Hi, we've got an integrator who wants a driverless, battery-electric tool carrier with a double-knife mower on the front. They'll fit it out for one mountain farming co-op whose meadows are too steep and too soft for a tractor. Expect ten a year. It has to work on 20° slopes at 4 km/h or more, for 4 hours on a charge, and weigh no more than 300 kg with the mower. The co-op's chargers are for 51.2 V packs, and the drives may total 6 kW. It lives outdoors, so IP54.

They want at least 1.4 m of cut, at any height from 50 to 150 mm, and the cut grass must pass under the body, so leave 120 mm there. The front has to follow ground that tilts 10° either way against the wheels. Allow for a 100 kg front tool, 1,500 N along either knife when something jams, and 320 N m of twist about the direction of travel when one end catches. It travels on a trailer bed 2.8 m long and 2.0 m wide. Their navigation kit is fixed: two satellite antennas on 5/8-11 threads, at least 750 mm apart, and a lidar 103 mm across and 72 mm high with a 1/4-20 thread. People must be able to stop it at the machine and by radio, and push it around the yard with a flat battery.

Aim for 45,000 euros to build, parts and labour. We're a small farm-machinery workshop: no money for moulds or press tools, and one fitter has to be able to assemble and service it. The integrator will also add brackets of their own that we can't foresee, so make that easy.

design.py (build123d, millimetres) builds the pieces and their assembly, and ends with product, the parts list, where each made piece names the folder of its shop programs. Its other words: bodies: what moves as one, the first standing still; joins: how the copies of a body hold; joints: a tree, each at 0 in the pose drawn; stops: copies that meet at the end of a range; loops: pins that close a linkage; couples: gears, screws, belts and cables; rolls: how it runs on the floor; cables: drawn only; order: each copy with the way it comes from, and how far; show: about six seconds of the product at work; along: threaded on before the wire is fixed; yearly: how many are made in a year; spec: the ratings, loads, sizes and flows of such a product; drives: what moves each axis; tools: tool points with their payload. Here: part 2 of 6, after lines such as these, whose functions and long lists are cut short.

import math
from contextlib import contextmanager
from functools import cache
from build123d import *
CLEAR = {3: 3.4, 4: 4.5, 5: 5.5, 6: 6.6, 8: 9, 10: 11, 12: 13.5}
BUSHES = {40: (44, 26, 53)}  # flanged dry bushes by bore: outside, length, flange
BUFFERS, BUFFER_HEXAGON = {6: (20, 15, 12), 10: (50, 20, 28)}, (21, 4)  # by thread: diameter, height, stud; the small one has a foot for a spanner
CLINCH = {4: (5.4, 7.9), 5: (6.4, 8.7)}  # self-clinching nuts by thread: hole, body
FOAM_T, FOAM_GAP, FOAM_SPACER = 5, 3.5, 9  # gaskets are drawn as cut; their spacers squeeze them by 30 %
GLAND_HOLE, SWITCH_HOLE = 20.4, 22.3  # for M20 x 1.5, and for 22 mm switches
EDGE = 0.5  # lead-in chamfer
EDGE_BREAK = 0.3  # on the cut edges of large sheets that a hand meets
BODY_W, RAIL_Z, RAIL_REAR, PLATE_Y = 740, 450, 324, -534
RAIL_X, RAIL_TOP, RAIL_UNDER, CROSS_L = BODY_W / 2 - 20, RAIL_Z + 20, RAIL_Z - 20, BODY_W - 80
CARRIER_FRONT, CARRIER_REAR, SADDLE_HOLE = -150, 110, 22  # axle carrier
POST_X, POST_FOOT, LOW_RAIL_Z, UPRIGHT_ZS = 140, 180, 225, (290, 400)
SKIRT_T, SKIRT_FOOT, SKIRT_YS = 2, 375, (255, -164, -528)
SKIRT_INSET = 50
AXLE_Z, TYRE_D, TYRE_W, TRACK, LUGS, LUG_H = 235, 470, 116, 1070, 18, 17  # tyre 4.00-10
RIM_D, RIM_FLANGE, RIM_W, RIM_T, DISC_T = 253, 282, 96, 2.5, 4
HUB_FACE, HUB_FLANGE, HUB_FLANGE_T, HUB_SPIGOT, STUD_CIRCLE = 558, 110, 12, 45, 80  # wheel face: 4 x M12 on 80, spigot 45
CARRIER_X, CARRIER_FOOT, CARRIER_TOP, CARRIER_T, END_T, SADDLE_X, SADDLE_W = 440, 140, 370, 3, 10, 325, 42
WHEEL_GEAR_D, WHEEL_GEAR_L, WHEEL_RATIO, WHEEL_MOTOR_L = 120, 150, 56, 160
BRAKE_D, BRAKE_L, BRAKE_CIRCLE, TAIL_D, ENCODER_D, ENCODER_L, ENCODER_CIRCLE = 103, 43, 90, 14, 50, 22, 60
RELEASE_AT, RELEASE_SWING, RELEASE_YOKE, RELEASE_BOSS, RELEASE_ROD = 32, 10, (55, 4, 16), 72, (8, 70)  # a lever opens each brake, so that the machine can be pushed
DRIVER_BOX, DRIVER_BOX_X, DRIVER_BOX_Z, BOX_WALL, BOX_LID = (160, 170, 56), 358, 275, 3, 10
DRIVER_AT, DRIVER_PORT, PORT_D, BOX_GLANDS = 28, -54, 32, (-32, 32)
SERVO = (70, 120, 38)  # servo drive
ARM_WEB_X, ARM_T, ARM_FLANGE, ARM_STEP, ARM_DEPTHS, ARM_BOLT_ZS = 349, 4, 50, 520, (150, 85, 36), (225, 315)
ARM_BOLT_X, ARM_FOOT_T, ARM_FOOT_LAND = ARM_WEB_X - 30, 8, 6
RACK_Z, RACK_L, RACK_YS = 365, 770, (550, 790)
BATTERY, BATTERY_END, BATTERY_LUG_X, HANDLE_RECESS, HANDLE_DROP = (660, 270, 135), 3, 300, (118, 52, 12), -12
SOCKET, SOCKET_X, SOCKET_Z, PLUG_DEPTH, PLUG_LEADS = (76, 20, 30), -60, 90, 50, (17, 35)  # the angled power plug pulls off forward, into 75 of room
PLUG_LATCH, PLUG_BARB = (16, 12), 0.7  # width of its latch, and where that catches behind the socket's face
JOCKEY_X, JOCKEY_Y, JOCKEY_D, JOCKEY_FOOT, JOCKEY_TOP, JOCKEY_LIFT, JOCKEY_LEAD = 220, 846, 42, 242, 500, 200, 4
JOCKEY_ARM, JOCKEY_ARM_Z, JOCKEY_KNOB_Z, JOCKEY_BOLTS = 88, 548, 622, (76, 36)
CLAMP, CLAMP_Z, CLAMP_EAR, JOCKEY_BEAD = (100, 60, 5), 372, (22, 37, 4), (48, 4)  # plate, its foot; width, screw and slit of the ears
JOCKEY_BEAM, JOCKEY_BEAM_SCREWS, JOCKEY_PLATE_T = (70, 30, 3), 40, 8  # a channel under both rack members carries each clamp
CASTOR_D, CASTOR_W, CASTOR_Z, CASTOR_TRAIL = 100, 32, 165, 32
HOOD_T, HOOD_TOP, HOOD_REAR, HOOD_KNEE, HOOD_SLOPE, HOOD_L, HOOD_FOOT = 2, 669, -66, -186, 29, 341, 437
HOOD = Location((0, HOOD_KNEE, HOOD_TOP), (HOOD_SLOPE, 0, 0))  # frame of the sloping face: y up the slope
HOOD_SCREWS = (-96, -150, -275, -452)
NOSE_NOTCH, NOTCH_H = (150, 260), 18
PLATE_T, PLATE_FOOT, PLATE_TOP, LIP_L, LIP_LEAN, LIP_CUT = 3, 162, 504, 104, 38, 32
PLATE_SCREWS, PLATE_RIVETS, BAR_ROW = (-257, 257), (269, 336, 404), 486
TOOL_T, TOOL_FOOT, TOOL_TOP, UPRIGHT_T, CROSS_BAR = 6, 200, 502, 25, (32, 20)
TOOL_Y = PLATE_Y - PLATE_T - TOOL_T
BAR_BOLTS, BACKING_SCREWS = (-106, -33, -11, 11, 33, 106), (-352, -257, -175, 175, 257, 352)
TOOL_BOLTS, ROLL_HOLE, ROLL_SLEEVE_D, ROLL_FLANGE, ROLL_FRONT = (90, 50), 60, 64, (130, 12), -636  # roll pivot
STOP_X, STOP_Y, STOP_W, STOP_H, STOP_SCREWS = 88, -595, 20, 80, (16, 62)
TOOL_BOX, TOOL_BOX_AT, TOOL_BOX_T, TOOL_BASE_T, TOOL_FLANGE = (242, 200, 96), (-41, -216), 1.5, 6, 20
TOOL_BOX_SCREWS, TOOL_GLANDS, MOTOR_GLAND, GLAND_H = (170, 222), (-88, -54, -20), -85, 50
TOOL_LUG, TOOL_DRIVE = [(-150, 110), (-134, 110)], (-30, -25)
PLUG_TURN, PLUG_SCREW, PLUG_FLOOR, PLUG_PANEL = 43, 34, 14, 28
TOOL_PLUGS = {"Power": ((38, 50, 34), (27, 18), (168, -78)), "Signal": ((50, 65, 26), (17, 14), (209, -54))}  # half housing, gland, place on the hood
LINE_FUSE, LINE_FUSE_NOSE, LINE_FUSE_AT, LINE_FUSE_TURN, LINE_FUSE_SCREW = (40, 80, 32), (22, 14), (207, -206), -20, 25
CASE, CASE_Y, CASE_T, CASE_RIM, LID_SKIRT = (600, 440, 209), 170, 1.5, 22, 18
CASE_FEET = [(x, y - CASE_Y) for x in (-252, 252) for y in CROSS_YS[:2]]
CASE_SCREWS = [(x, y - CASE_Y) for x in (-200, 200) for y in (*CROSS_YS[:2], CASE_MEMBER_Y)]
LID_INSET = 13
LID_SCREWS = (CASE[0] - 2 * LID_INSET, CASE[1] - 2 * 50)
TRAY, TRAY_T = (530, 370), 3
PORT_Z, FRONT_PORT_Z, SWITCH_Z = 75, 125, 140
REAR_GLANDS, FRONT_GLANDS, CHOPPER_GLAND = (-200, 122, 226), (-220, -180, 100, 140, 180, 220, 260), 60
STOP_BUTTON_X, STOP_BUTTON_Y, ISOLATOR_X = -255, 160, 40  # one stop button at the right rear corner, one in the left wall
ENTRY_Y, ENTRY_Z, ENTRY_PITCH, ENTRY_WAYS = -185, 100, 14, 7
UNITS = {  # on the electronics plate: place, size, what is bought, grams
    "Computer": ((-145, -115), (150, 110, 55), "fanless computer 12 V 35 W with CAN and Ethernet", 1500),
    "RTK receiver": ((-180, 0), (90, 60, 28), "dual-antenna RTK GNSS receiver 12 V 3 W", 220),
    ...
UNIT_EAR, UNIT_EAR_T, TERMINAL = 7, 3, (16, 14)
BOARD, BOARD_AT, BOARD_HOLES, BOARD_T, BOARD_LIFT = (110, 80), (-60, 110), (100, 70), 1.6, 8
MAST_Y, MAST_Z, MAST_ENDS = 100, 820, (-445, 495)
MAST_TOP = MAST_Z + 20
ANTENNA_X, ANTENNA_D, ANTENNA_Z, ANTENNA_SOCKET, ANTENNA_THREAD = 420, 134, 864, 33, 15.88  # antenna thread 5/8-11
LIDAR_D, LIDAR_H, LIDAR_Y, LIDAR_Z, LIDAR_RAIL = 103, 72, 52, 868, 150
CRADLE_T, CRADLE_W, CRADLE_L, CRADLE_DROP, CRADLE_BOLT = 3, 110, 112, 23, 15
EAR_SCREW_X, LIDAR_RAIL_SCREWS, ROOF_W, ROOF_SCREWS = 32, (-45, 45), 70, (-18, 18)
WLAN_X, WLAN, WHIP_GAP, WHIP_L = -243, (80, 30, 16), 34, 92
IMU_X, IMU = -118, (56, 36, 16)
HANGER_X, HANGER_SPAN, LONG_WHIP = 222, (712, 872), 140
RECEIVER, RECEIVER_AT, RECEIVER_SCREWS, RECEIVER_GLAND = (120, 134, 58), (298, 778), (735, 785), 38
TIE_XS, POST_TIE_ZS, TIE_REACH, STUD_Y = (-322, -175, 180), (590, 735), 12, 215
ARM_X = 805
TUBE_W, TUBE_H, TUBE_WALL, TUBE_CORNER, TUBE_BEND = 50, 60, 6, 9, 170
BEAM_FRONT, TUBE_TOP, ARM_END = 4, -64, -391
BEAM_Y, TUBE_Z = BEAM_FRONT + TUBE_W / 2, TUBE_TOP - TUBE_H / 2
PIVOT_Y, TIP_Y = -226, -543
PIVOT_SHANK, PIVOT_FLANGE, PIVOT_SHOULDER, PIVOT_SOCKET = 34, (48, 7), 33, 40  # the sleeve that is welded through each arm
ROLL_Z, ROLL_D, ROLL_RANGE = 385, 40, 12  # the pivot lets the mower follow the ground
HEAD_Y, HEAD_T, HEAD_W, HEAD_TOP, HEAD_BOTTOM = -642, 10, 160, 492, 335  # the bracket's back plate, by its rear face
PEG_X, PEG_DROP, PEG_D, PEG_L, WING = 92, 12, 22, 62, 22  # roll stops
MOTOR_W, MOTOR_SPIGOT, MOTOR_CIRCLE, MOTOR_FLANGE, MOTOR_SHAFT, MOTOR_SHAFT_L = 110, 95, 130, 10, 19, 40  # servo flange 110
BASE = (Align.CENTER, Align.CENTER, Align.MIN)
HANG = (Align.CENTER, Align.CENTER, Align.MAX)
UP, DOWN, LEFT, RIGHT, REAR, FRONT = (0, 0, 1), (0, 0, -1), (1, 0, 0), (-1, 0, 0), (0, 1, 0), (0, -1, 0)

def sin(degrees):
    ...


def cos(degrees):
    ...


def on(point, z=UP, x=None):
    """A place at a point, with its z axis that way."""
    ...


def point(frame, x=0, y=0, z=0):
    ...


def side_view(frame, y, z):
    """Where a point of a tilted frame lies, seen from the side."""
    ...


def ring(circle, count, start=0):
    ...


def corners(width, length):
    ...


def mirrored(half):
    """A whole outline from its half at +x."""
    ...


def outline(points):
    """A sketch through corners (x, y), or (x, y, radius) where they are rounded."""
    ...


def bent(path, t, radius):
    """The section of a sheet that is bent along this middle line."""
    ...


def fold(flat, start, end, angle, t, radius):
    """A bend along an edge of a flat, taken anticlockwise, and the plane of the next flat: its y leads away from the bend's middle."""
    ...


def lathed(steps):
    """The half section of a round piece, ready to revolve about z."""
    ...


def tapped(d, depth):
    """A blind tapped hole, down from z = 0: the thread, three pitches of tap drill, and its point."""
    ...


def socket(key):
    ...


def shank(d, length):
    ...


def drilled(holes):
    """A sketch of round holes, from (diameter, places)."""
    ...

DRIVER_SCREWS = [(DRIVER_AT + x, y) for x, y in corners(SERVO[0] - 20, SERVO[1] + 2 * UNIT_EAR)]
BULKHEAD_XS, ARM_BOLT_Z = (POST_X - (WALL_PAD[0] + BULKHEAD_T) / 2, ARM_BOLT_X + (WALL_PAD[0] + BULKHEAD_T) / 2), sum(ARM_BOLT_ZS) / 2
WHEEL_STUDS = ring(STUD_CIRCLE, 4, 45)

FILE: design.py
def make_wheel_motor_stator():
    with BuildPart() as stator:
        add(motor_body(WHEEL_MOTOR_L))
        with Locations((0, 0, WHEEL_MOTOR_L)):
            Hole(TAIL_D / 2 + 0.1, 15)
            with Locations(*ring(BRAKE_CIRCLE, 3)):
                Hole(5 / 2, 12)
        with Locations((MOTOR_W / 2, 0, WHEEL_MOTOR_L - 40)):  # socket for the power lead
            Box(32, 30, 30)
    return stator.part


def make_wheel_motor_rotor():
    with BuildPart() as rotor:
        add(motor_rotor(WHEEL_MOTOR_L))
        Cylinder(TAIL_D / 2, WHEEL_MOTOR_L + BRAKE_L + ENCODER_L - 5, align=BASE)
        with Locations((TAIL_D / 2, 0, WHEEL_MOTOR_L + 2)):
            Box(4, 5, 16, align=BASE)  # key for the brake's hub
    return rotor.part


def make_brake_magnet():
    with BuildPart() as magnet:
        revolve(lathed([(78, 0), (BRAKE_D, 0), (BRAKE_D, BRAKE_L, 1), (TAIL_D + 2, BRAKE_L), (TAIL_D + 2, 20.2), (31, 20.2), (31, 7.2), (78, 7.2)]), Axis.Z)
        extrude(drilled([(CLEAR[5], ring(BRAKE_CIRCLE, 3))]), BRAKE_L, mode=Mode.SUBTRACT)
        extrude(Pos(0, 0, BRAKE_L) * drilled([(3, ring(ENCODER_CIRCLE, 2, 90))]), -8, mode=Mode.SUBTRACT)
        with Locations(*[on((side * (BRAKE_D / 2 - 2), 0, RELEASE_AT), (side, 0, 0)) for side in (-1, 1)]):  # pivots of the release yoke
            Cylinder(6, RELEASE_YOKE[0] - BRAKE_D / 2 + 1.7, align=BASE)
            Cylinder(4, RELEASE_YOKE[0] - BRAKE_D / 2 + 8, align=BASE)
    return magnet.part


def make_release_yoke():
    """It swings about z, and its lever points along y."""
    inside, t, wide = RELEASE_YOKE
    with BuildPart() as yoke:
        with BuildSketch(Plane.YZ):
            Circle(inside + t)
            Rectangle(2 * inside, 3 * inside, align=(Align.MIN, Align.CENTER), mode=Mode.INTERSECT)
            Rectangle(wide / 2, 2 * (inside + t), align=(Align.MAX, Align.CENTER))
            Circle(inside, mode=Mode.SUBTRACT)
            Rectangle(wide, 2 * inside, align=(Align.MAX, Align.CENTER), mode=Mode.SUBTRACT)
        extrude(amount=wide / 2, both=True)
        Hole(4.05)
        with Locations(on((0, inside + 1, 0), REAR)):
            Cylinder(7, RELEASE_BOSS - inside - 1, align=BASE)
        with Locations(on((0, RELEASE_BOSS, 0), REAR)):
            Hole(RELEASE_ROD[0] / 2, 14)
    return yoke.part


def make_release_lever():
    d, length = RELEASE_ROD
    with BuildPart() as lever:
        revolve(lathed([*shank(d, 12), (d, length), (0, length)]), Axis.Z)
        with Locations((0, 0, length)):
            Sphere(12.5)
    return lever.part


def make_brake_disc():
    with BuildPart() as disc:
        revolve(lathed([(TAIL_D, 0.1), (76, 0.1), (76, 7.1), (30, 7.1), (30, 20.1), (TAIL_D, 20.1)]), Axis.Z)
        Box(TAIL_D / 2 + 2.3, 5, 21, align=(Align.MIN, Align.CENTER, Align.MIN), mode=Mode.SUBTRACT)
    return disc.part


def make_encoder_case():
    with BuildPart() as case:
        with BuildSketch():
            SlotOverall(ENCODER_CIRCLE + 10, 14, rotation=90)
            add(drilled([(CLEAR[3], ring(ENCODER_CIRCLE, 2, 90))]), mode=Mode.SUBTRACT)
        extrude(amount=3)
        Cylinder(ENCODER_D / 2, ENCODER_L, align=BASE)
        revolve(lathed([(0, 0), (TAIL_D + 2, 0), (TAIL_D + 2, 3), (37, 3), (37, ENCODER_L - 3), (0, ENCODER_L - 3)]), Axis.Z, mode=Mode.SUBTRACT)
    return case.part


def make_encoder_ring():
    with BuildPart() as magnet:
        revolve(lathed([(TAIL_D, 4), (36, 4), (36, 14), (TAIL_D, 14)]), Axis.Z)
    return magnet.part


def make_rim():
    """z = 0 is the tyre's middle."""
    half, face = RIM_W / 2, HUB_FACE - TRACK / 2 + DISC_T / 2
    side = [(RIM_FLANGE / 2, half), (RIM_FLANGE / 2 - 4, half - 6), (RIM_D / 2 - RIM_T / 2, half - 7), (RIM_D / 2 - RIM_T / 2, 20), (RIM_D / 2 - 14, 14)]
    with BuildPart() as rim:
        revolve(Plane.XZ * bent([*[(r, -z) for r, z in side], *side[::-1]], RIM_T, 1), Axis.Z)
        revolve(Plane.XZ * bent([(HUB_SPIGOT / 2, face), (62, face), (92, face - 9), (RIM_D / 2 - 14, face - 18)], DISC_T, 10), Axis.Z)
        extrude(drilled([(CLEAR[12], WHEEL_STUDS)]), RIM_W, mode=Mode.SUBTRACT)
        with Locations(on((RIM_D / 2 - 9, 0, 17), (-1, 0, 0.8))):
            Cylinder(4, 26, align=BASE)  # valve
    return rim.part


def make_tyre():
    crown, half, bead, seat = TYRE_D / 2 - LUG_H, TYRE_W / 2, RIM_D / 2 + 0.05, RIM_W / 2 - 8.7
    wall = [(bead + 2, seat), (RIM_FLANGE / 2 - 2, seat + 0.2), (RIM_FLANGE / 2 + 6, half - 10), (164, half - 2), (182, half - 2), (crown - 16, half - 10), (crown - 5, half - 28), (crown, 10)]
    room = [(bead, seat - 2), (bead, 26), (RIM_FLANGE / 2, 28), (166, half - 11), (182, half - 11), (crown - 22, half - 18), (crown - 10, 12)]
    section = [*wall, *[(r, -z) for r, z in wall[::-1]], *[(r, -z) for r, z in room], *room[::-1]]
    with BuildPart() as lug:
        with BuildSketch(Plane.YZ.offset(150)):
            add(outline([(-7, -7), (7, -7), (44, 30), (58, half + 2), (40, half + 2), (30, 36)]))
        extrude(amount=TYRE_D)
        extrude(Plane.XZ * outline([(crown - 7, -12), (TYRE_D / 2 - 0.2, -12), (TYRE_D / 2 - 0.2, 8), (TYRE_D / 2 - 11, 36), (TYRE_D / 2 - 28, half - 2), (176, half), (168, half - 6), (180, half - 7), (crown - 25, half - 15), (crown - 9, 14)]),
                TYRE_W, both=True, mode=Mode.INTERSECT)
    with BuildPart() as tyre:
        revolve(Plane.XZ * outline(section), Axis.Z)
        add([Rot(0, 0, 360 * k / LUGS) * lug.part for k in range(LUGS)] + [Rot(0, 0, 360 * (k + 0.5) / LUGS) * lug.part.mirror(Plane.XY) for k in range(LUGS)])
    return tyre.part


BOX_SCREWS = corners(DRIVER_BOX[0] - 16, DRIVER_BOX[1] - 16)


def make_driver_box():
    """z points forward from the carrier, x toward the wheel."""
    length, wide, deep = DRIVER_BOX
    with BuildPart() as box:
        with BuildSketch():
            RectangleRounded(length, wide, 8)
        extrude(amount=deep)
        with BuildSketch(Plane.XY.offset(BOX_WALL)):
            Rectangle(length - 2 * BOX_WALL, wide - 2 * BOX_WALL)
            add(drilled([(16, BOX_SCREWS)]), mode=Mode.SUBTRACT)
        extrude(amount=deep, mode=Mode.SUBTRACT)
        extrude(drilled([(PORT_D, [(DRIVER_PORT, 0)]), (CLEAR[4], DRIVER_SCREWS)]), BOX_WALL, mode=Mode.SUBTRACT)
        extrude(Pos(0, 0, deep) * drilled([(4, BOX_SCREWS)]), -14, mode=Mode.SUBTRACT)
        extrude(Plane.YZ.offset(-length / 2) * drilled([(GLAND_HOLE, [(y, deep / 2) for y in BOX_GLANDS])]), BOX_WALL, mode=Mode.SUBTRACT)
    return box.part


def make_driver_lid():
    with BuildPart() as lid:
        with BuildSketch():
            RectangleRounded(*DRIVER_BOX[:2], 8)
        extrude(amount=BOX_LID)
        fillet(lid.edges().group_by(Axis.Z)[-1], 2)
        Box(DRIVER_BOX[0] - 30, DRIVER_BOX[1] - 8, 2 * (BOX_LID - BOX_WALL), mode=Mode.SUBTRACT)
        with Locations(*[(x, y, BOX_LID) for x, y in BOX_SCREWS]):
            CounterBoreHole(CLEAR[4] / 2, 4, 4)
    return lid.part


def make_servo_drive():
    wide, length, high = SERVO
    with BuildPart() as drive:
        with BuildSketch():
            RectangleRounded(wide, length + 4 * UNIT_EAR, 4)
            add(drilled([(CLEAR[4], [(x - DRIVER_AT, y) for x, y in DRIVER_SCREWS])]), mode=Mode.SUBTRACT)
        extrude(amount=UNIT_EAR_T)
        Box(wide, length, high, align=BASE)
        with Locations(*[(-wide / 2, y, high - 14) for y in (-44, -22, 0, 22, 44)]):  # keyed sockets
            Box(8, 16, 14)
    return drive.part


# ================================================================ battery and rear support
ARM_TOP = RACK_Z - 15


def rear_arm():
    """The left arm, drawn on its outer face: x is the machine's y, y is down, and its flange folds inward. Web and flange are welded to the foot."""
    t, root, end = ARM_T, CARRIER_REAR + ARM_FOOT_T, RACK_YS[1] + 15
    deep, step, slim = ARM_DEPTHS
    bend, shelf = fold(Plane.XY, (root, 2 * t), (end, 2 * t), 90, t, t)
    with BuildPart() as arm:
        extrude(outline([(root, 2 * t), (end, 2 * t), (end, slim, 6), (ARM_STEP, slim, 10), (ARM_STEP, step, 6), (root + 40, deep), (root, deep)]), t)
        add(bend)
        with BuildSketch(shelf):
            add(outline(mirrored([((end - root) / 2, 0), ((end - root) / 2, ARM_FLANGE - 2 * t, 2)])))
            add(drilled([(CLEAR[6], [tuple(shelf.to_local_coords(Vector(y, 0, ARM_WEB_X - ARM_BOLT_X)))[:2] for y in RACK_YS])]), mode=Mode.SUBTRACT)
        extrude(amount=t)
    return arm.part


def make_arm_foot():
    """The origin lies between its bolts, and y is up."""
    with BuildPart() as foot:
        with BuildSketch():
            with Locations((0, ARM_TOP - ARM_DEPTHS[0] / 2 - ARM_BOLT_Z)):
                RectangleRounded(2 * (ARM_WEB_X - ARM_BOLT_X + ARM_FOOT_LAND), ARM_DEPTHS[0] + 2 * ARM_FOOT_LAND, 5)
            add(drilled([(CLEAR[10], [(0, z - ARM_BOLT_Z) for z in ARM_BOLT_ZS])]), mode=Mode.SUBTRACT)
        extrude(amount=ARM_FOOT_T)
    return foot.part


def make_left_rear_arm():
    return rear_arm()


def make_right_rear_arm():
    with BuildPart() as arm:
        add(mirror(rear_arm(), Plane.XY, mode=Mode.PRIVATE))
    return arm.part


def battery_end():
    """z points out of the pack, y is up."""
    _, wide, high = BATTERY
    with BuildPart() as end:
        with BuildSketch():
            RectangleRounded(wide + 2, high, 4)
        extrude(amount=BATTERY_END)
        with BuildSketch(Plane.XY.offset(BATTERY_END)):  # rim of the handle's recess
            with Locations((0, HANDLE_DROP)):
                RectangleRounded(HANDLE_RECESS[0] + 12, HANDLE_RECESS[1] + 12, 12)
        extrude(amount=2)
        with Locations(*[(x, y, BATTERY_END) for x, y in (*corners(wide - 22, high - 18), (-40, 30), (40, 30))]):
            Cylinder(4, 2.5, align=BASE)  # screw heads
        with Locations((0, 50, BATTERY_END)):
            Cylinder(8, 12, align=BASE)  # data socket
    return end.part


def make_battery():
    length, wide, high = BATTERY
    with BuildPart() as pack:
        Box(length - 2 * BATTERY_END, wide, high, align=BASE)
        fillet(pack.edges().filter_by(Axis.X).group_by(Axis.Z)[-1], 5)
        for x, y in corners(2 * BATTERY_LUG_X, wide + 3):  # lugs that hang over the rack
            with Locations((x, y, -3)):
                Box(36, 3, 50)
            with Locations(on((x, y, -15), REAR)):
                Cylinder(CLEAR[6] / 2, 4, mode=Mode.SUBTRACT)
        with Locations((SOCKET_X, -wide / 2, SOCKET_Z)):
            Box(*SOCKET, align=(Align.CENTER, Align.MAX, Align.CENTER))
        with BuildSketch(Plane.YZ.offset(SOCKET_X)):  # the catch for the plug's latch
            with Locations((PLUG_LATCH[1] - wide / 2 - SOCKET[1], SOCKET_Z + SOCKET[2] / 2)):
                add(outline([(-4, 0), (0, 0), (0, PLUG_BARB), (-1, PLUG_BARB)]))
        extrude(amount=PLUG_LATCH[0] / 2 - 4, both=True)
        for side in (-1, 1):
            end = on((side * (length / 2 - BATTERY_END), 0, high / 2), (side, 0, 0), (0, side, 0))
            add(end * battery_end())
            with BuildSketch(Plane(end * Pos(0, HANDLE_DROP, BATTERY_END + 2))):  # the handle lies folded in its recess
                RectangleRounded(*HANDLE_RECESS[:2], 7)
                with Locations((0, -10)):
                    Rectangle(HANDLE_RECESS[0], 10, mode=Mode.SUBTRACT)
            extrude(amount=-HANDLE_RECESS[2], mode=Mode.SUBTRACT)
    return pack.part


def make_battery_plug():
    """Its hood goes over the socket, whose face is at y = 0; both leads leave toward +x."""
    wide, deep, high = SOCKET
    with BuildPart() as plug:
        with Locations((0, deep - 4)):
            Box(wide + 6, PLUG_DEPTH + deep - 4, high + 6, align=(Align.CENTER, Align.MAX, Align.CENTER))
        fillet(plug.edges().filter_by(Axis.Y), 3)
        Box(wide + 0.4, deep, high + 0.4, align=(Align.CENTER, Align.MIN, Align.CENTER), mode=Mode.SUBTRACT)
        with Locations((0, PLUG_LATCH[1] + 0.05, 0)):  # the latch's window, and the slits that free it
            Box(PLUG_LATCH[0] - 7, 5, high, align=(Align.CENTER, Align.MAX, Align.MIN), mode=Mode.SUBTRACT)
        with Locations(*[(side * PLUG_LATCH[0] / 2, 0, 0) for side in (-1, 1)]):
            Box(1, deep, high, align=(Align.CENTER, Align.MIN, Align.MIN), mode=Mode.SUBTRACT)
        with Locations(*[on((wide / 2, -y, 0), LEFT) for y in PLUG_LEADS]):
            Cylinder(8, 16, align=BASE)
    return plug.part


JOCKEY_PLATE_Y = RACK_YS[1] + 18  # its front face, clear of the battery
CLAMP_BACK, CLAMP_MIDDLE = JOCKEY_PLATE_Y + JOCKEY_PLATE_T - JOCKEY_Y, CLAMP_Z + CLAMP[1] / 2
CLAMP_BOLTS = [(x, CLAMP_MIDDLE + z) for x, z in corners(*JOCKEY_BOLTS)]
JOCKEY_BEAM_HOLES = [(side * JOCKEY_BEAM_SCREWS / 2, y) for y in RACK_YS for side in (-1, 1)]
JOCKEY_LEG, JOCKEY_SCREW, JOCKEY_NUT = JOCKEY_D - 4.4, 16, 20
JOCKEY_LEG_TOP = JOCKEY_TOP - 12


def make_jockey_beam():
    """A channel, open below; z = 0 lies under the rack."""
    wide, deep, t = JOCKEY_BEAM
    with BuildPart() as beam:
        extrude(Plane.XZ.offset(-JOCKEY_PLATE_Y) * bent(mirrored([(wide / 2 - t / 2, -deep), (wide / 2 - t / 2, -t / 2)]), t, t), JOCKEY_PLATE_Y - RACK_YS[0] + 15, dir=FRONT)
        extrude(drilled([(CLEAR[6], JOCKEY_BEAM_HOLES)]), -t, mode=Mode.SUBTRACT)
    return beam.part


def make_jockey_plate():
    """y is up."""
    wide, deep, _ = JOCKEY_BEAM
    with BuildPart() as plate:
        with BuildSketch():
            add(outline(mirrored([(wide / 2 + 5, ARM_TOP - deep - 5, 4), (wide / 2 + 5, ARM_TOP, 20), (CLAMP[0] / 2, CLAMP_Z, 10), (CLAMP[0] / 2, CLAMP_Z + CLAMP[1], 4)])))
            add(drilled([(8, CLAMP_BOLTS)]), mode=Mode.SUBTRACT)
        extrude(amount=JOCKEY_PLATE_T)
    return plate.part


def make_jockey_clamp():
    """A slit sleeve on a plate; a lever screw draws its ears together."""
    wide, screw, slit = CLAMP_EAR
    with BuildPart() as clamp:
        with BuildSketch(Plane.XY.offset(CLAMP_Z)):
            Circle(JOCKEY_D / 2 + 4)
            with Locations((0, CLAMP_BACK)):
                Rectangle(CLAMP[0], CLAMP[2], align=(Align.CENTER, Align.MIN))
                Rectangle(wide, screw + 12 - CLAMP_BACK, align=(Align.CENTER, Align.MIN))
            Circle(JOCKEY_D / 2 + 0.02, mode=Mode.SUBTRACT)
            Rectangle(slit, 2 * screw, align=(Align.CENTER, Align.MIN), mode=Mode.SUBTRACT)
        extrude(amount=CLAMP[1])
        extrude(Plane.XZ * drilled([(CLEAR[8], CLAMP_BOLTS)]), -CLAMP_BACK, mode=Mode.SUBTRACT)
        for d, reach in ((10, -wide), (CLEAR[10], wide)):
            extrude(Plane.YZ * drilled([(d, [(screw, CLAMP_MIDDLE)])]), reach, mode=Mode.SUBTRACT)
    return clamp.part


def make_clamping_lever():
    with BuildPart() as lever:
        revolve(lathed([*shank(10, 25), (16, 0), (16, 7), (22, 7), (20, 32, 2), (0, 32)]), Axis.Z)
        extrude(Plane.XZ * outline([(0, 16), (78, 38, 3), (78, 46, 3), (0, 29)]), 6, both=True)
    return lever.part


def make_jockey_tube():
    """Two beads on it end its travel in the clamp."""
    bead, high = JOCKEY_BEAD
    with BuildPart() as tube:
        revolve(lathed([(0, JOCKEY_FOOT), (JOCKEY_D, JOCKEY_FOOT), (JOCKEY_D, JOCKEY_TOP), (JOCKEY_D + 6, JOCKEY_TOP), (JOCKEY_D + 6, JOCKEY_TOP + 6), (24, JOCKEY_TOP + 22), (0, JOCKEY_TOP + 22)]), Axis.Z)
        with Locations((0, 0, JOCKEY_FOOT), (0, 0, CLAMP_Z + CLAMP[1])):
            Cylinder(bead / 2, high, align=BASE)
        revolve(lathed([(0, JOCKEY_FOOT), (JOCKEY_D - 4, JOCKEY_FOOT), (JOCKEY_D - 4, JOCKEY_TOP), (JOCKEY_SCREW + 0.1, JOCKEY_TOP), (JOCKEY_SCREW + 0.1, JOCKEY_TOP + 22), (0, JOCKEY_TOP + 22)]), Axis.Z, mode=Mode.SUBTRACT)
    return tube.part


def make_jockey_crank():
    stop = JOCKEY_LEG_TOP - JOCKEY_NUT - JOCKEY_LIFT
    with BuildPart() as crank:
        revolve(lathed([(0, stop - 4), (26, stop - 4), (26, stop), (JOCKEY_SCREW, stop), (JOCKEY_SCREW, JOCKEY_TOP - 6), (30, JOCKEY_TOP - 6), (30, JOCKEY_TOP - 0.1), (JOCKEY_SCREW, JOCKEY_TOP - 0.1),
                        (JOCKEY_SCREW, JOCKEY_TOP + 22.1), (20, JOCKEY_TOP + 22.1), (20, JOCKEY_ARM_Z + 9, 2), (0, JOCKEY_ARM_Z + 9)]), Axis.Z)
        with BuildLine() as path:
            FilletPolyline((0, 0, JOCKEY_ARM_Z), (JOCKEY_ARM, 0, JOCKEY_ARM_Z), (JOCKEY_ARM, 0, JOCKEY_KNOB_Z - 12), radius=12)
        with BuildSketch(Plane((0, 0, JOCKEY_ARM_Z), z_dir=LEFT)):
            Circle(6)
        sweep(path=path.line)
        with Locations((JOCKEY_ARM, 0, JOCKEY_KNOB_Z - 12)):
            Cylinder(7.5, 3, align=HANG)  # upset head that keeps the knob on
    return crank.part


def make_jockey_knob():
    with BuildPart() as knob:
        revolve(lathed([(12, -44), (20, -44), (24, -24), (40, -18), (40, 0, 4), (0, 0), (0, -12), (15, -12), (15, -15), (12, -15)]), Axis.Z)
        with PolarLocations(23, 6):
            Cylinder(5, 50, mode=Mode.SUBTRACT)
    return knob.part


SWIVEL_Z, SWIVEL_PIN = JOCKEY_FOOT - 14, 12


def make_jockey_leg():
    nut = JOCKEY_LEG_TOP - JOCKEY_NUT
    with BuildPart() as leg:
        revolve(lathed([(SWIVEL_PIN + 0.1, SWIVEL_Z + 0.1), (58, SWIVEL_Z + 0.1), (58, JOCKEY_FOOT, 3), (JOCKEY_LEG, JOCKEY_FOOT), (JOCKEY_LEG, JOCKEY_LEG_TOP), (JOCKEY_SCREW + 0.1, JOCKEY_LEG_TOP),
                        (JOCKEY_SCREW + 0.1, nut), (JOCKEY_LEG - 4, nut), (JOCKEY_LEG - 4, JOCKEY_FOOT), (SWIVEL_PIN + 0.1, JOCKEY_FOOT)]), Axis.Z)
    return leg.part


def make_jockey_fork():
    with BuildPart() as fork:
        extrude(Plane.YZ * outline([(-28, SWIVEL_Z), (-20, SWIVEL_Z - 24), (CASTOR_TRAIL, CASTOR_Z - 22, 12), (CASTOR_TRAIL + 20, CASTOR_Z, 12), (30, SWIVEL_Z)]), CASTOR_W / 2 + 5, both=True)
        with Locations((0, 0, SWIVEL_Z - 4)):
            Box(CASTOR_W + 4, 200, 200, align=HANG, mode=Mode.SUBTRACT)
        with Locations(on((0, CASTOR_TRAIL, CASTOR_Z), LEFT)):
            Cylinder(6, CASTOR_W + 20)
        revolve(lathed([(0, SWIVEL_Z), (SWIVEL_PIN, SWIVEL_Z), (SWIVEL_PIN, JOCKEY_FOOT + 0.1), (20, JOCKEY_FOOT + 0.1), (20, JOCKEY_FOOT + 4), (0, JOCKEY_FOOT + 4)]), Axis.Z)
    return fork.part


def make_jockey_wheel():
    half = CASTOR_W / 2
    side = [(12.1, half + 1.7), (24, half + 1.7), (26, 6), (CASTOR_D - 32, 6), (CASTOR_D - 28, half), (CASTOR_D, half, 5)]
    with BuildPart() as wheel:
        revolve(lathed([*[(d, -z, *c) for d, z, *c in side], *side[::-1]]), Axis.Z)
    return wheel.part


# ================================================================ covers and tool frame
def skirt(length):
    """It hangs from the rail's underside at z = 0; x = 0 is the outer face."""
    t = SKIRT_T
    with BuildPart() as sheet:
        extrude(Plane.XZ * bent([(-38, -t / 2), (-t / 2, -t / 2), (-t / 2, SKIRT_FOOT - RAIL_UNDER)], t, t), length / 2 - 0.5, both=True)
        extrude(drilled([(CLEAR[6], [(-20, side * (length / 2 - SKIRT_INSET)) for side in (-1, 1)])]), -t, mode=Mode.SUBTRACT)
    return sheet.part


def make_rear_skirt():
    return skirt(SKIRT_YS[0] - SKIRT_YS[1])


def make_front_skirt():
    return skirt(SKIRT_YS[1] - SKIRT_YS[2])


TOOL_SCREWS = corners(*TOOL_BOX_SCREWS)
PLUG_FRAMES = {kind: Pos(*at) * Rot(0, 0, PLUG_TURN) for kind, (_, _, at) in TOOL_PLUGS.items()}
PLUG_SCREWS = [tuple(point(frame, 0, y))[:2] for frame in PLUG_FRAMES.values() for y in (-PLUG_SCREW, PLUG_SCREW)]
HOOD_NUTS = [*[(TOOL_BOX_AT[0] + x, TOOL_BOX_AT[1] + y) for x, y in (*TOOL_SCREWS, *TOOL_LUG)], *PLUG_SCREWS]
FUSE_FRAME = Pos(*LINE_FUSE_AT) * Rot(0, 0, LINE_FUSE_TURN)
FUSE_SCREWS = [(0, -LINE_FUSE_SCREW), (0, LINE_FUSE_SCREW)]  # from under the hood


def hood_sheet():
    t, half = HOOD_T, BODY_W / 2 - HOOD_T
    face = Plane(HOOD * Pos(0, 0, -t))
    top, low = (2 * t * math.tan(math.radians(a / 2)) for a in (HOOD_SLOPE, 90 - HOOD_SLOPE))
    top, low, neck, wide = -top, low - HOOD_L, half - 4, BODY_W / 2 - 0.3
    nose_y, nose_z = side_view(HOOD, -HOOD_L, 0)
    cheek = [(HOOD_KNEE + 6, HOOD_TOP - t - 0.3), (HOOD_REAR, HOOD_TOP - t - 0.3), (HOOD_REAR, HOOD_FOOT), (nose_y + t + 0.3, HOOD_FOOT), (nose_y + t + 0.3, nose_z - 7)]
    with BuildPart() as hood:
        with BuildSketch(face):
            add(outline(mirrored([(neck, low), (neck, low + 4), (half, low + 4), (half, top - 4), (neck, top - 4), (neck, top)])))
            add(drilled([(CLINCH[5][0], HOOD_NUTS), (CLEAR[5], [tuple(point(FUSE_FRAME, *spot))[:2] for spot in FUSE_SCREWS])]), mode=Mode.SUBTRACT)
        extrude(amount=t)
        bend, roof = fold(face, (neck, top), (-neck, top), -HOOD_SLOPE, t, t)
        add(bend)
        extrude(roof * outline(mirrored([(neck, 0), (neck, 3), (wide, 3), (wide, HOOD_REAR - roof.origin.Y)])), t)
        bend, nose = fold(face, (-neck, low), (neck, low), HOOD_SLOPE - 90, t, t)
        add(bend)
        drop = nose.origin.Z - RAIL_TOP - 1
        with BuildSketch(nose):
            add(outline(mirrored([(neck, 0), (neck, 3), (wide, 3), (wide, drop)])))
            with Locations((-sum(NOSE_NOTCH) / 2, drop)):  # the tool's cables come out here
                RectangleRounded(NOSE_NOTCH[1] - NOSE_NOTCH[0], 2 * NOTCH_H, 6, mode=Mode.SUBTRACT)
        extrude(amount=t)
        for side in (-1, 1):
            ends = [(side * half, low + 4), (side * half, top - 4)]
            bend, flat = fold(face, *ends[::side], -90, t, t)
            add(bend)
            local = [tuple(flat.to_local_coords(Vector(side * BODY_W / 2, y, z)))[:2] for y, z in (*cheek, *[(y, RAIL_Z) for y in HOOD_SCREWS])]
            root = (top - low - 8) / 2
            with BuildSketch(flat):
                add(outline([(side * root, 0), (-side * root, 0), *local[:len(cheek)]]))
                add(drilled([(CLEAR[6], local[len(cheek):])]), mode=Mode.SUBTRACT)
            extrude(amount=t)
    return hood.part


def make_hood():
    """Its cut edges are broken on both sides of all five flats, but for the reliefs at the bends."""
    with BuildPart() as hood:
        add(hood_sheet())
        skins, bends = hood.faces().sort_by(SortBy.AREA)[-10:], hood.faces().filter_by(GeomType.CYLINDER).edges()
        chamfer([edge for skin in skins for edge in skin.outer_wire().edges() if edge not in bends and edge.length > 4 * HOOD_T], EDGE_BREAK)
    return hood.part


STOP_TOP = ROLL_Z - PEG_X * sin(ROLL_RANGE) - PEG_DROP * cos(ROLL_RANGE) - PEG_D / 2 - BUFFERS[10][1]
TOOL_HOLES = [(ROLL_HOLE, [(0, ROLL_Z)]), (CLEAR[12], [(x, ROLL_Z + y) for x, y in corners(*TOOL_BOLTS)]), (CLEAR[8], [(side * POST_X, z) for side in (-1, 1) for z in UPRIGHT_ZS]),
              (CLEAR[8], [(side * STOP_X, STOP_TOP - z) for side in (-1, 1) for z in STOP_SCREWS]), (CLEAR[6], [(x, BAR_ROW) for x in (-POST_X, *BAR_BOLTS, POST_X)])]

def make_front_plate():
    """Drawn on its rear face: y is up."""
    half = BODY_W / 2
    bend, lip = fold(Plane.XY, (half, PLATE_TOP), (-half, PLATE_TOP), LIP_LEAN, PLATE_T, PLATE_T)
    with BuildPart() as plate:
        with BuildSketch():
            add(outline(mirrored([(half, PLATE_FOOT, 4), (half, PLATE_TOP)])))
            add(drilled([*TOOL_HOLES, (CLEAR[8], [(side * RAIL_X, RAIL_Z) for side in (-1, 1)]), (CLEAR[6], [*[(x, RAIL_Z) for x in PLATE_SCREWS], *[(x, BAR_ROW) for x in BACKING_SCREWS]]),
                         (5, [(side * (half - 13), z) for side in (-1, 1) for z in PLATE_RIVETS])]), mode=Mode.SUBTRACT)
        extrude(amount=PLATE_T)
        add(bend)
        extrude(lip * outline(mirrored([(half, 0), (half, 12), (half - LIP_CUT, LIP_L, 5)])), PLATE_T)
    return plate.part


def make_tool_plate():
    with BuildPart() as plate:
        with BuildSketch():
            add(outline(mirrored([(POST_X + 20, TOOL_FOOT, 2), (POST_X + 20, TOOL_TOP, 2)])))
            add(drilled(TOOL_HOLES), mode=Mode.SUBTRACT)
        extrude(amount=TOOL_T)
    return plate.part


def make_upright():
    """z = 0 lies on the tool plate, y is up."""
    with BuildPart() as upright:
        with Locations((0, TOOL_FOOT)):
            Box(40, TOOL_TOP - TOOL_FOOT, UPRIGHT_T, align=(Align.CENTER, Align.MIN, Align.MIN))
        with Locations(*[on((0, z, 0), DOWN) for z in UPRIGHT_ZS]):
            add(tapped(8, 16), mode=Mode.SUBTRACT)
        extrude(drilled([(CLEAR[6], [(0, BAR_ROW)])]), UPRIGHT_T, mode=Mode.SUBTRACT)
    return upright.part


def make_cross_bar():
    with BuildPart() as bar:
        Box(2 * POST_X - 41, *CROSS_BAR, align=BASE)
        extrude(drilled([(CLEAR[6], [(x, 0) for x in BAR_BOLTS])]), CROSS_BAR[1], mode=Mode.SUBTRACT)
    return bar.part


BACKING = (BODY_W - 8, 30, 12)


def make_backing_bar():
    with BuildPart() as bar:
        Box(*BACKING, align=BASE)
        extrude(drilled([(6, [(x, 0) for x in (-POST_X, POST_X, *BAR_BOLTS, *BACKING_SCREWS)])]), BACKING[2], mode=Mode.SUBTRACT)
    return bar.part


ROLL_SLEEVE = [(BUSHES[ROLL_D][0], 0, EDGE), (ROLL_FLANGE[0], 0, 1), (*ROLL_FLANGE, 1), (ROLL_SLEEVE_D, ROLL_FLANGE[1], 2), (ROLL_SLEEVE_D, TOOL_Y - ROLL_FRONT, 1), (BUSHES[ROLL_D][0], TOOL_Y - ROLL_FRONT, EDGE)]
ROLL_WASHER = [(CLEAR[12], 0), (55, 0, EDGE), (55, 6, EDGE), (CLEAR[12], 6)]


def make_roll_sleeve():
    with BuildPart() as sleeve:
        revolve(lathed(ROLL_SLEEVE), Axis.Z)
        extrude(drilled([(CLEAR[12], corners(*TOOL_BOLTS))]), ROLL_FLANGE[1], mode=Mode.SUBTRACT)
    return sleeve.part


def make_roll_washer():
    with BuildPart() as washer:
        revolve(lathed(ROLL_WASHER), Axis.Z)
    return washer.part


def make_stop_bracket():
    """Seen from the side: x = 0 lies on the tool plate, y = 0 carries the buffer."""
    reach, stud = STOP_Y - TOOL_Y, BUFFERS[10][2]
    with BuildPart() as bracket:
        extrude(outline([(0, 0), (reach - 16, 0, 3), (reach - 16, -stud - 12, 8), (-28, -STOP_H, 8), (0, -STOP_H)]), STOP_W / 2, both=True)
        with Locations(on((reach, 0, 0), REAR)):
            add(tapped(10, stud + 2), mode=Mode.SUBTRACT)
        with Locations(*[on((0, -z, 0), LEFT) for z in STOP_SCREWS]):
            add(tapped(8, 18), mode=Mode.SUBTRACT)
    return bracket.part


def tray(length, wide, high, t, holes):
    """A folded pan on z = 0, by its outer sizes, with holes (diameter, places) in its floor."""
    x, y, relief = length / 2 - 2 * t, wide / 2 - 2 * t, 1.5 * t
    edges = [((-x + relief, -y), (x - relief, -y)), ((x, -y + relief), (x, y - relief)), ((x - relief, y), (-x + relief, y)), ((-x, y - relief), (-x, -y + relief))]
    with BuildPart() as pan:
        with BuildSketch():
            Rectangle(2 * x, 2 * y)
            with Locations(*corners(2 * x, 2 * y)):
                Rectangle(2 * relief, 2 * relief, mode=Mode.SUBTRACT)
            add(drilled(holes), mode=Mode.SUBTRACT)
        extrude(amount=t)
        for start, end in edges:
            root = math.dist(start, end) / 2
            span = root + relief + t - 0.2
            bend, wall = fold(Plane.XY, start, end, 90, t, t)
            add(bend)
            extrude(wall * outline(mirrored([(root, 0), (root, t), (span, t), (span, high - 2 * t)])), t)
    return pan.part


def make_tool_box():
    """Top, two walls and their flanges in one; the sides are welded on. It stands on z = 0."""
    t, (length, wide, high) = TOOL_BOX_T, TOOL_BOX
    path = mirrored([(wide / 2 + TOOL_FLANGE, t / 2), (wide / 2 - t / 2, t / 2), (wide / 2 - t / 2, high - t / 2)])
    with BuildPart() as box:
        extrude(Plane.YZ * bent(path, t, t), length / 2 - t, both=True)
        extrude(drilled([(CLEAR[5], TOOL_SCREWS)]), t, mode=Mode.SUBTRACT)
        for xs, reach in ((TOOL_GLANDS, -wide), ([MOTOR_GLAND], wide)):
            extrude(Plane.XZ * drilled([(GLAND_HOLE, [(x, GLAND_H - FOAM_GAP) for x in xs])]), reach, mode=Mode.SUBTRACT)
    return box.part


def make_tool_box_side():
    """y is up."""
    _, wide, high = TOOL_BOX
    with BuildPart() as side:
        extrude(outline(mirrored([(wide / 2, 0), (wide / 2, high, 2 * TOOL_BOX_T)])), TOOL_BOX_T)
    return side.part


TOOL_DRIVE_SCREWS = [(TOOL_DRIVE[0] + y, TOOL_DRIVE[1] + DRIVER_AT - x) for x, y in DRIVER_SCREWS]


def make_tool_box_base():
    x, y = TOOL_BOX[0] / 2 + 4, TOOL_BOX[1] / 2 + TOOL_FLANGE
    with BuildPart() as base:
        with BuildSketch():
            add(outline([(-x, -y, 4), (x, -y, 4), (x, y, 4), (TOOL_LUG[0][0] - 12, y, 4), (TOOL_LUG[0][0] - 12, y - 26, 4), (-x, y - 26, 3)]))
            add(drilled([(CLEAR[5], [*TOOL_SCREWS, *TOOL_LUG]), (4, TOOL_DRIVE_SCREWS)]), mode=Mode.SUBTRACT)
        extrude(amount=TOOL_BASE_T)
    return base.part


def make_tool_box_gasket():
    with BuildPart() as gasket:
        with BuildSketch():
            RectangleRounded(TOOL_BOX[0] + 8, TOOL_BOX[1] + 2 * TOOL_FLANGE, 4)
            RectangleRounded(TOOL_BOX[0] - 12, TOOL_BOX[1] - 12, 4, mode=Mode.SUBTRACT)
            add(drilled([(FOAM_SPACER, TOOL_SCREWS)]), mode=Mode.SUBTRACT)
        extrude(amount=FOAM_T)
    return gasket.part


def make_edge_trim():
    """Its slot takes the sheet, from z = 0 up."""
    with BuildPart() as trim:
        extrude(Plane.YZ * outline(mirrored([(HOOD_T / 2 + 1.5, -1.5, 1), (HOOD_T / 2 + 1.5, 7), (HOOD_T / 2, 7), (HOOD_T / 2, 0)])), (NOSE_NOTCH[1] - NOSE_NOTCH[0]) / 2 - 6, both=True)
    return trim.part


def make_plug_half(kind, latch):
    """A plug or its socket, from the mating face toward +y: the housing, its gland, and a hole to screw it down."""
    (wide, length, high), (nose_d, nose_l), _ = TOOL_PLUGS[kind]
    with BuildPart() as half:
        Box(wide, length, high, align=(Align.CENTER, Align.MIN, Align.MIN))
        fillet(half.edges().filter_by(Axis.Y), 3)
        with BuildSketch(Plane.XY.offset(high)):
            with Locations((0, length - PLUG_PANEL / 2 - 4)):
                RectangleRounded(wide - 10, PLUG_PANEL, 2)
        extrude(amount=-1, mode=Mode.SUBTRACT)
        with Locations(on((0, length, high / 2), REAR)):
            add(extrude(socket(nose_d), nose_l / 2, mode=Mode.PRIVATE))
            Cylinder(nose_d / 2 - 1, nose_l, align=BASE)
        with Locations((0, 6, high)):
            Box(wide - 16, 10, 5 if latch else 2, align=BASE)  # the latch lever, or its catch
        with Locations((0, PLUG_SCREW, high)):
            CounterBoreHole(CLEAR[5] / 2, 5, high - PLUG_FLOOR)
    return half.part


def make_line_fuse():
    """The tool's power leads pass through it along y."""
    (wide, length, high), (nose_d, nose_l) = LINE_FUSE, LINE_FUSE_NOSE
    with BuildPart() as holder:
        Box(wide, length, high, align=BASE)
        fillet(holder.edges().group_by(Axis.Z)[-1], 2)
        with Locations(*[(wide / 2, y, high - 6) for y in (-8, 8)]):  # catches of its lid
            Box(8, 7, 8)
        with Locations(on((0, -length / 2, high / 2), FRONT)):
            Cylinder(nose_d / 2, nose_l, align=BASE)
        extrude(drilled([(5, FUSE_SCREWS)]), 9, mode=Mode.SUBTRACT)
    return holder.part


# ================================================================ enclosure and electrics
ENTRY_ZS = [ENTRY_Z + ENTRY_PITCH * (k - ENTRY_WAYS // 2) for k in range(ENTRY_WAYS)]
MIDDLE_HOLES = [(0, way * (CASE[1] / 2 - LID_INSET)) for way in (-1, 1)]
LID_HOLES = corners(*LID_SCREWS) + MIDDLE_HOLES


def make_enclosure():
    """Floor, front and rear wall in one; the sides are welded on."""
    t, (length, wide, high) = CASE_T, CASE
    path = mirrored([(wide / 2 - CASE_RIM, high - t / 2), (wide / 2 - t / 2, high - t / 2), (wide / 2 - t / 2, t / 2)])
    with BuildPart() as case:
        extrude(Plane.YZ * bent(path, t, t), length / 2 - t, both=True)
        extrude(drilled([(CLEAR[6], CASE_FEET + CASE_SCREWS)]), t, mode=Mode.SUBTRACT)
        extrude(Pos(0, 0, high) * drilled([(CLINCH[5][0], MIDDLE_HOLES)]), -t, mode=Mode.SUBTRACT)
        extrude(Plane.XZ * drilled([(GLAND_HOLE, [(x, FRONT_PORT_Z) for x in (*FRONT_GLANDS, CHOPPER_GLAND)])]), wide, mode=Mode.SUBTRACT)
        extrude(Plane.XZ * drilled([(GLAND_HOLE, [(x, PORT_Z) for x in REAR_GLANDS]), (SWITCH_HOLE, [(STOP_BUTTON_X, SWITCH_Z), (ISOLATOR_X, SWITCH_Z)])]), -wide, mode=Mode.SUBTRACT)
    return case.part


def enclosure_side(holes):
    """Drawn on its outer face: y is up, and the rim folds inward."""
    t, (_, wide, high) = CASE_T, CASE
    half = wide / 2 - CASE_RIM - 0.3
    bend, rim = fold(Plane.XY, (half, high - 2 * t), (-half, high - 2 * t), 90, t, t)
    with BuildPart() as side:
        with BuildSketch():
            add(outline(mirrored([(wide / 2, 0, 2 * t), (wide / 2, high, 2 * t), (half + t, high), (half + t, high - 3 * t), (half, high - 3 * t), (half, high - 2 * t)])))
            add(drilled(holes), mode=Mode.SUBTRACT)
        extrude(amount=t)
        add(bend)
        with BuildSketch(rim):
            add(outline(mirrored([(half, 0), (half, CASE_RIM - 2 * t)])))
            add(drilled([(CLINCH[5][0], [(way * LID_SCREWS[1] / 2, LID_INSET - 2 * t) for way in (-1, 1)])]), mode=Mode.SUBTRACT)
        extrude(amount=t)
    return side.part


def make_enclosure_right_side():
    return enclosure_side([(RUBBER_GROMMET_HOLE + 0.2, [(ENTRY_Y, z) for z in ENTRY_ZS])])


def make_enclosure_left_side():
    return enclosure_side([(SWITCH_HOLE, [(-STOP_BUTTON_Y, SWITCH_Z)])])


def make_enclosure_lid():
    return tray(CASE[0] + 2 * CASE_T + 2, CASE[1] + 2 * CASE_T + 2, LID_SKIRT, CASE_T, [(CLEAR[5], LID_HOLES)])


def make_lid_gasket():
    with BuildPart() as gasket:
        with BuildSketch():
            RectangleRounded(CASE[0] - 6, CASE[1] - 6, 6)
            RectangleRounded(CASE[0] - 2 * CASE_RIM, CASE[1] - 2 * CASE_RIM, 4, mode=Mode.SUBTRACT)
            add(drilled([(FOAM_SPACER, LID_HOLES)]), mode=Mode.SUBTRACT)
        extrude(amount=FOAM_T)
    return gasket.part


def make_port_grommet():
    hole, bore, lip, wall = PORT_D, PORT_D - 3, PORT_D + 2.5, BOX_WALL + CARRIER_T
    with BuildPart() as rubber:
        revolve(lathed([(bore, -wall - 1.5), (lip, -wall - 1.5, 0.5), (lip, -wall), (hole, -wall), (hole, 0), (lip, 0), (lip, 1.5, 0.5), (bore, 1.5)]), Axis.Z)
    return rubber.part


RUBBER_GROMMET_HOLE = 8  # hole in the panel
RUBBER_GROMMET_T = 1.5  # panel thickness
RUBBER_GROMMET_BORE = 5  # bore, for the cable
RUBBER_GROMMET_OD = 12  # flange diameter
RUBBER_GROMMET_F = 1.8  # flange thickness, each side
RUBBER_GROMMET_H = 5.1  # height over all
RUBBER_GROMMET_SKIN = 0  # skin that closes the bore at the outer face, 0 if open


def make_rubber_grommet_grommet():
    with BuildPart() as grommet:
        with Locations((0, 0, RUBBER_GROMMET_F / 2), (0, 0, -RUBBER_GROMMET_T - RUBBER_GROMMET_F / 2)):
            Cylinder(RUBBER_GROMMET_OD / 2, RUBBER_GROMMET_F)
        fillet(grommet.edges(), 0.4 * RUBBER_GROMMET_F)
        with Locations((0, 0, -RUBBER_GROMMET_T / 2)):
            Cylinder(RUBBER_GROMMET_HOLE / 2, RUBBER_GROMMET_T)  # the groove that the panel sits in
        with Locations((0, 0, RUBBER_GROMMET_F - RUBBER_GROMMET_SKIN)):
            Cylinder(RUBBER_GROMMET_BORE / 2, RUBBER_GROMMET_H - RUBBER_GROMMET_SKIN, align=(Align.CENTER, Align.CENTER, Align.MAX), mode=Mode.SUBTRACT)
        rims = grommet.edges().filter_by(GeomType.CIRCLE).filter_by(lambda e: abs(e.radius - RUBBER_GROMMET_BORE / 2) < 0.01).sort_by(Axis.Z)
        fillet(rims[:1] if RUBBER_GROMMET_SKIN else rims, 0.2 * RUBBER_GROMMET_F)
    return grommet.part


UNIT_SCREWS = [(x + side * (length / 2 + UNIT_EAR), y) for (x, y), (length, _, _), _, _ in UNITS.values() for side in (-1, 1)]
BOARD_POSTS = [(BOARD_AT[0] + x, BOARD_AT[1] + y) for x, y in corners(*BOARD_HOLES)]


def make_electronics_plate():
    with BuildPart() as plate:
        with BuildSketch():
            RectangleRounded(*TRAY, 8)
            add(drilled([(CLEAR[6], CASE_FEET), (CLINCH[4][0], UNIT_SCREWS), (4.2, BOARD_POSTS)]), mode=Mode.SUBTRACT)
        extrude(amount=TRAY_T)
    return plate.part


def eared_box(length, wide, high, hole):
    """A cased unit with a mounting ear at each end."""
    with BuildPart() as case:
        with BuildSketch():
            RectangleRounded(length + 4 * UNIT_EAR, min(wide, 30), 4)
            add(drilled([(hole, [(side * (length / 2 + UNIT_EAR), 0) for side in (-1, 1)])]), mode=Mode.SUBTRACT)
        extrude(amount=UNIT_EAR_T)
        with BuildSketch():
            RectangleRounded(length, wide, 3)
        extrude(amount=high)
    return case.part


@cache
def make_unit(name):
    length, wide, high = UNITS[name][1]
    with BuildPart() as unit:
        add(eared_box(length, wide, high, CLEAR[4]))
        with Locations((0, 0, high)):
            with GridLocations(length / 4, 0, 4, 1):  # terminals or keyed sockets
                Box(length / 5, *TERMINAL, align=BASE)
        if wide >= 60:
            with Locations(*[(0, side * y, high) for side in (-1, 1) for y in range(14, wide // 2 - 3, 7)]):  # cooling ribs
                Box(length, 3.5, 8, mode=Mode.SUBTRACT)
    return unit.part


def make_controller_board():
    with BuildPart() as board:
        with BuildSketch():
            Rectangle(*BOARD)
            add(drilled([(3.2, corners(*BOARD_HOLES))]), mode=Mode.SUBTRACT)
        extrude(amount=BOARD_T)
    return board.part


def make_standoff():
    with BuildPart() as post:
        Cylinder(4.2 / 2, BOARD_LIFT + 2, align=BASE)
        Hole(3 / 2)
    return post.part


def panel_switch(head):
    """A 22 mm switch: collar and head before the panel at z = 0, its neck behind."""
    with BuildPart() as switch:
        revolve(lathed([(0, -13), (22, -13), (22, 0), (29.5, 0), (29.5, 11, 1), *head]), Axis.Z)
    return switch.part


def make_stop_button():
    return panel_switch([(18, 11), (18, 20), (40, 20, 1), (40, 39, 8), (0, 39)])


def make_isolator():
    with BuildPart() as isolator:
        add(panel_switch([(0, 11)]))
        with Locations((0, 0, 11)):
            Box(10, 48, 22, align=BASE)
    return isolator.part


@cache
def make_contact_block(length, wide, deep):
    with BuildPart() as block:
        Box(length, wide, deep, align=BASE)
        fillet(block.edges().filter_by(Axis.Z), 3)
        Cylinder(22 / 2, 13, align=BASE, mode=Mode.SUBTRACT)
    return block.part


# ================================================================ mast
STEM = [(0, -3 - 10.5), (8, -3 - 10.5, 0.8), (8, 0), (18, 0, EDGE), (18, ANTENNA_Z - MAST_TOP - 3, EDGE), (ANTENNA_THREAD, ANTENNA_Z - MAST_TOP - 3), (ANTENNA_THREAD, ANTENNA_Z - MAST_TOP + 13, 1.4), (0, ANTENNA_Z - MAST_TOP + 13)]
STEM_RELIEFS = [(6.2, -3, 3), (12.8, ANTENNA_Z - MAST_TOP - 3, 4)]  # diameter, start, width


def make_antenna_plate():
    with BuildPart() as plate:
        with BuildSketch():
            RectangleRounded(64, 56, 4)
            Circle(CLEAR[8] / 2, mode=Mode.SUBTRACT)
        extrude(amount=3)
    return plate.part


def make_antenna_stem():
    with BuildPart() as stem:
        revolve(lathed(STEM), Axis.Z)
        for d, start, wide in STEM_RELIEFS:
            revolve(lathed([(d, start), (20, start), (20, start + wide), (d, start + wide)]), Axis.Z, mode=Mode.SUBTRACT)
    return stem.part


def make_antenna():
    r = ANTENNA_D / 2
    with BuildPart() as dome:
        with BuildSketch(Plane.XZ):
            with BuildLine():
                Polyline((0, 52), (0, 18), (ANTENNA_THREAD / 2, 18), (ANTENNA_THREAD / 2, 0), (24, 0), (36, 14), (r - 8, 19), (r, 26), (r, 30))
                Spline((r, 30), (r - 22, 43), (0, 52), tangents=((-0.6, 1), (-1, 0)))
            make_face()
        revolve(axis=Axis.Z)
        with Locations((0, ANTENNA_SOCKET, 14)):
            Cylinder(5, 10, align=HANG)  # TNC socket
    return dome.part


def make_lidar():
    with BuildPart() as lidar:
        revolve(lathed([(6.35, 0), (LIDAR_D, 0, 2), (LIDAR_D, 19), (70, 19), (70, 57), (LIDAR_D, 57), (LIDAR_D, LIDAR_H, 3), (0, LIDAR_H), (0, 8), (6.35, 8)]), Axis.Z)
    return lidar.part


def make_lidar_window():
    with BuildPart() as window:
        revolve(lathed([(70, 19), (LIDAR_D - 2, 19), (LIDAR_D - 2, 57), (70, 57)]), Axis.Z)
    return window.part


def make_lidar_screw():
    with BuildPart() as screw:
        revolve(lathed([*shank(6.35, 9.5), (9.5, 0), (9.5, 6.35, 0.6), (0, 6.35)]), Axis.Z)
        extrude(Pos(0, 0, 6.35) * socket(4.76), -3.5, mode=Mode.SUBTRACT)
    return screw.part


def make_lidar_ear():
    """It stands on z = 0 with its inner face at x = 0; y = 0 is the rail's middle."""
    t, bolt = CRADLE_T, LIDAR_Z - CRADLE_BOLT - MAST_TOP
    bend, wall = fold(Plane.XY, (-t, -20), (-t, 20), 90, t, t)
    with BuildPart() as ear:
        with BuildSketch():
            add(outline([(-t, -20), (-t, 20), (-34, 20, 4), (-34, -20, 4)]))
            add(drilled([(CLEAR[6], [(EAR_SCREW_X - CRADLE_W / 2, 0)])]), mode=Mode.SUBTRACT)
        extrude(amount=t)
        add(bend)
        with BuildSketch(wall):
            add(outline(mirrored([(20, 0), (20, 2), (52, 2, 1), (8, 42, 6)])))
            add(drilled([(CLEAR[5], [(0, bolt - 2 * t)])]), mode=Mode.SUBTRACT)
        extrude(amount=t)
    return ear.part


CRADLE_BOLT_Y, CRADLE_PLAY = MAST_Y - 40 - LIDAR_Y, 0.05


def make_lidar_cradle():
    """The lidar stands on z = 0."""
    t, x, y = CRADLE_T, CRADLE_W / 2 - 2 * CRADLE_T - CRADLE_PLAY, CRADLE_L / 2 - CRADLE_T
    top = Plane.XY.offset(-t)
    with BuildPart() as cradle:
        with BuildSketch(top):
            add(outline(mirrored([(x, -y + 4), (x, 28), (ROOF_W / 2, 40), (ROOF_W / 2, y)])))
            Circle(CLEAR[6] / 2, mode=Mode.SUBTRACT)
        extrude(amount=t)
        for start, end, holes in (((x, -y + 4), (x, 28), [(0, CRADLE_BOLT_Y)]), ((-x, 28), (-x, -y + 4), [(0, CRADLE_BOLT_Y)]), ((ROOF_W / 2, y), (-ROOF_W / 2, y), [(u, 0) for u in ROOF_SCREWS])):
            bend, flat = fold(top, start, end, -90, t, t)
            add(bend)
            with BuildSketch(flat):
                add(outline(mirrored([(math.dist(start, end) / 2, 0), (math.dist(start, end) / 2, CRADLE_DROP - 2 * t, 3)])))
                add(drilled([(CLINCH[5][0], [tuple(flat.to_local_coords(Vector(u, v, -CRADLE_BOLT)))[:2] for u, v in holes])]), mode=Mode.SUBTRACT)
            extrude(amount=t)
    return cradle.part


def make_lidar_roof():
    t, back, under = CRADLE_T, CRADLE_L / 2, LIDAR_H + 4
    top = Plane.XY.offset(under)
    bend, flat = fold(top, (ROOF_W / 2, back), (-ROOF_W / 2, back), -90, t, t)
    with BuildPart() as roof:
        with BuildSketch(top):
            Circle(LIDAR_D / 2 + 3)
            add(outline(mirrored([(LIDAR_D / 2 + 3, 0), (LIDAR_D / 2 + 3, 24, 30), (ROOF_W / 2, back - 8), (ROOF_W / 2, back)])))
        extrude(amount=t)
        add(bend)
        with BuildSketch(flat):
            add(outline(mirrored([(ROOF_W / 2, 0), (ROOF_W / 2, under - t + CRADLE_DROP, 3)])))
            add(drilled([(CLEAR[5], [(x, under - t + CRADLE_BOLT) for x in ROOF_SCREWS])]), mode=Mode.SUBTRACT)
        extrude(amount=t)
    return roof.part


def make_wlan_aerial():
    with BuildPart() as aerial:
        add(eared_box(*WLAN, CLEAR[6]))
        with Locations(*[(side * WHIP_GAP / 2 - 8, 0, WLAN[2]) for side in (-1, 1)]):
            Cylinder(2, WHIP_L, align=BASE)
    return aerial.part


def make_inertial_sensor():
    return eared_box(*IMU, CLEAR[6])


def make_long_whip():
    with BuildPart() as whip:
        revolve(lathed([*shank(6, 14), (28, 0), (28, 8, 2), (10, 14), (5, 20), (4, LONG_WHIP, 1), (0, LONG_WHIP)]), Axis.Z)
    return whip.part


def make_radio_receiver():
    """z points forward from the hanger, y is up."""
    wide, high, deep = RECEIVER
    ear = HANGER_X - RECEIVER_AT[0]
    with BuildPart() as receiver:
        with BuildSketch():
            RectangleRounded(wide, high, 12)
        extrude(amount=deep - 22)
        with BuildSketch(Plane.XY.offset(deep - 22)):
            RectangleRounded(wide, high, 12)
        with BuildSketch(Plane.XY.offset(deep - 6)):
            RectangleRounded(wide - 14, high - 14, 34)
        loft()
        with BuildSketch(Plane.XY.offset(deep - 6)):  # raised panel with a groove down its middle
            Ellipse(wide / 2 - 16, high / 2 - 4)
            Rectangle(wide, high - 30, mode=Mode.INTERSECT)
            Rectangle(20, high - 44, mode=Mode.SUBTRACT)
        extrude(amount=6)
        with BuildSketch():
            add(outline([(ear - 13, RECEIVER_SCREWS[0] - RECEIVER_AT[1] - 12, 4), (0, RECEIVER_SCREWS[0] - RECEIVER_AT[1] - 12), (0, RECEIVER_SCREWS[1] - RECEIVER_AT[1] + 12), (ear - 13, RECEIVER_SCREWS[1] - RECEIVER_AT[1] + 12, 4)]))
            add(drilled([(CLEAR[6], [(ear, z - RECEIVER_AT[1]) for z in RECEIVER_SCREWS])]), mode=Mode.SUBTRACT)
        extrude(amount=4)
        with Locations(on((RECEIVER_GLAND, -high / 2, 18), FRONT)):
            Cylinder(8, 18, align=BASE)  # gland
    return receiver.part


def make_receiver_whip():
    with BuildPart() as whip:
        revolve(lathed([(0, 0), (9, 0), (9, 30), (5, 36), (5, 112, 1), (0, 112)]), Axis.Z)
    return whip.part


def make_cable_tie():
    """Round a 40 profile, and a bundle at its +x side."""
    with BuildPart() as tie:
        with BuildSketch():
            with Locations((TIE_REACH / 2, 0)):
                RectangleRounded(42.4 + TIE_REACH, 42.4, 4.5)
                RectangleRounded(40 + TIE_REACH, 40, 3.3, mode=Mode.SUBTRACT)
            with Locations((TIE_REACH / 2, 23)):
                Rectangle(7, 5)
        extrude(amount=2.4, both=True)
    return tie.part


# ================================================================ portal
def make_portal_tube():
    with BuildPart() as tube:
        with BuildLine():
            FilletPolyline((-ARM_X, ARM_END), (-ARM_X, BEAM_Y), (ARM_X, BEAM_Y), (ARM_X, ARM_END), radius=TUBE_BEND)
        with BuildSketch(Plane.XZ.offset(-ARM_END)):
            with Locations((-ARM_X, 0)):
                RectangleRounded(TUBE_W, TUBE_H, TUBE_CORNER)
                RectangleRounded(TUBE_W - 2 * TUBE_WALL, TUBE_H - 2 * TUBE_WALL, TUBE_CORNER - TUBE_WALL, mode=Mode.SUBTRACT)
        sweep()
        with Locations((-ARM_X, PIVOT_Y), (ARM_X, PIVOT_Y)):
            Cylinder(PIVOT_SHANK / 2, 2 * TUBE_H, mode=Mode.SUBTRACT)
    return tube.part


def make_head_plate():
    peg = ROLL_Z - PEG_DROP
    half = [(HEAD_W / 2, HEAD_BOTTOM, 6), (HEAD_W / 2, peg - WING, 4), (PEG_X + WING, peg - WING, 15), (PEG_X + WING, peg + WING, 15), (HEAD_W / 2, peg + WING, 10), (HEAD_W / 2, HEAD_TOP, 22)]
    with BuildPart() as plate:
        with BuildSketch():
            add(outline(mirrored(half)))
            with Locations((0, ROLL_Z)):
                Circle((ROLL_D + 0.3) / 2, mode=Mode.SUBTRACT)
            with Locations((-PEG_X, peg), (PEG_X, peg)):
                Circle((PEG_D + 0.3) / 2, mode=Mode.SUBTRACT)
        extrude(amount=HEAD_T)
    return plate.part
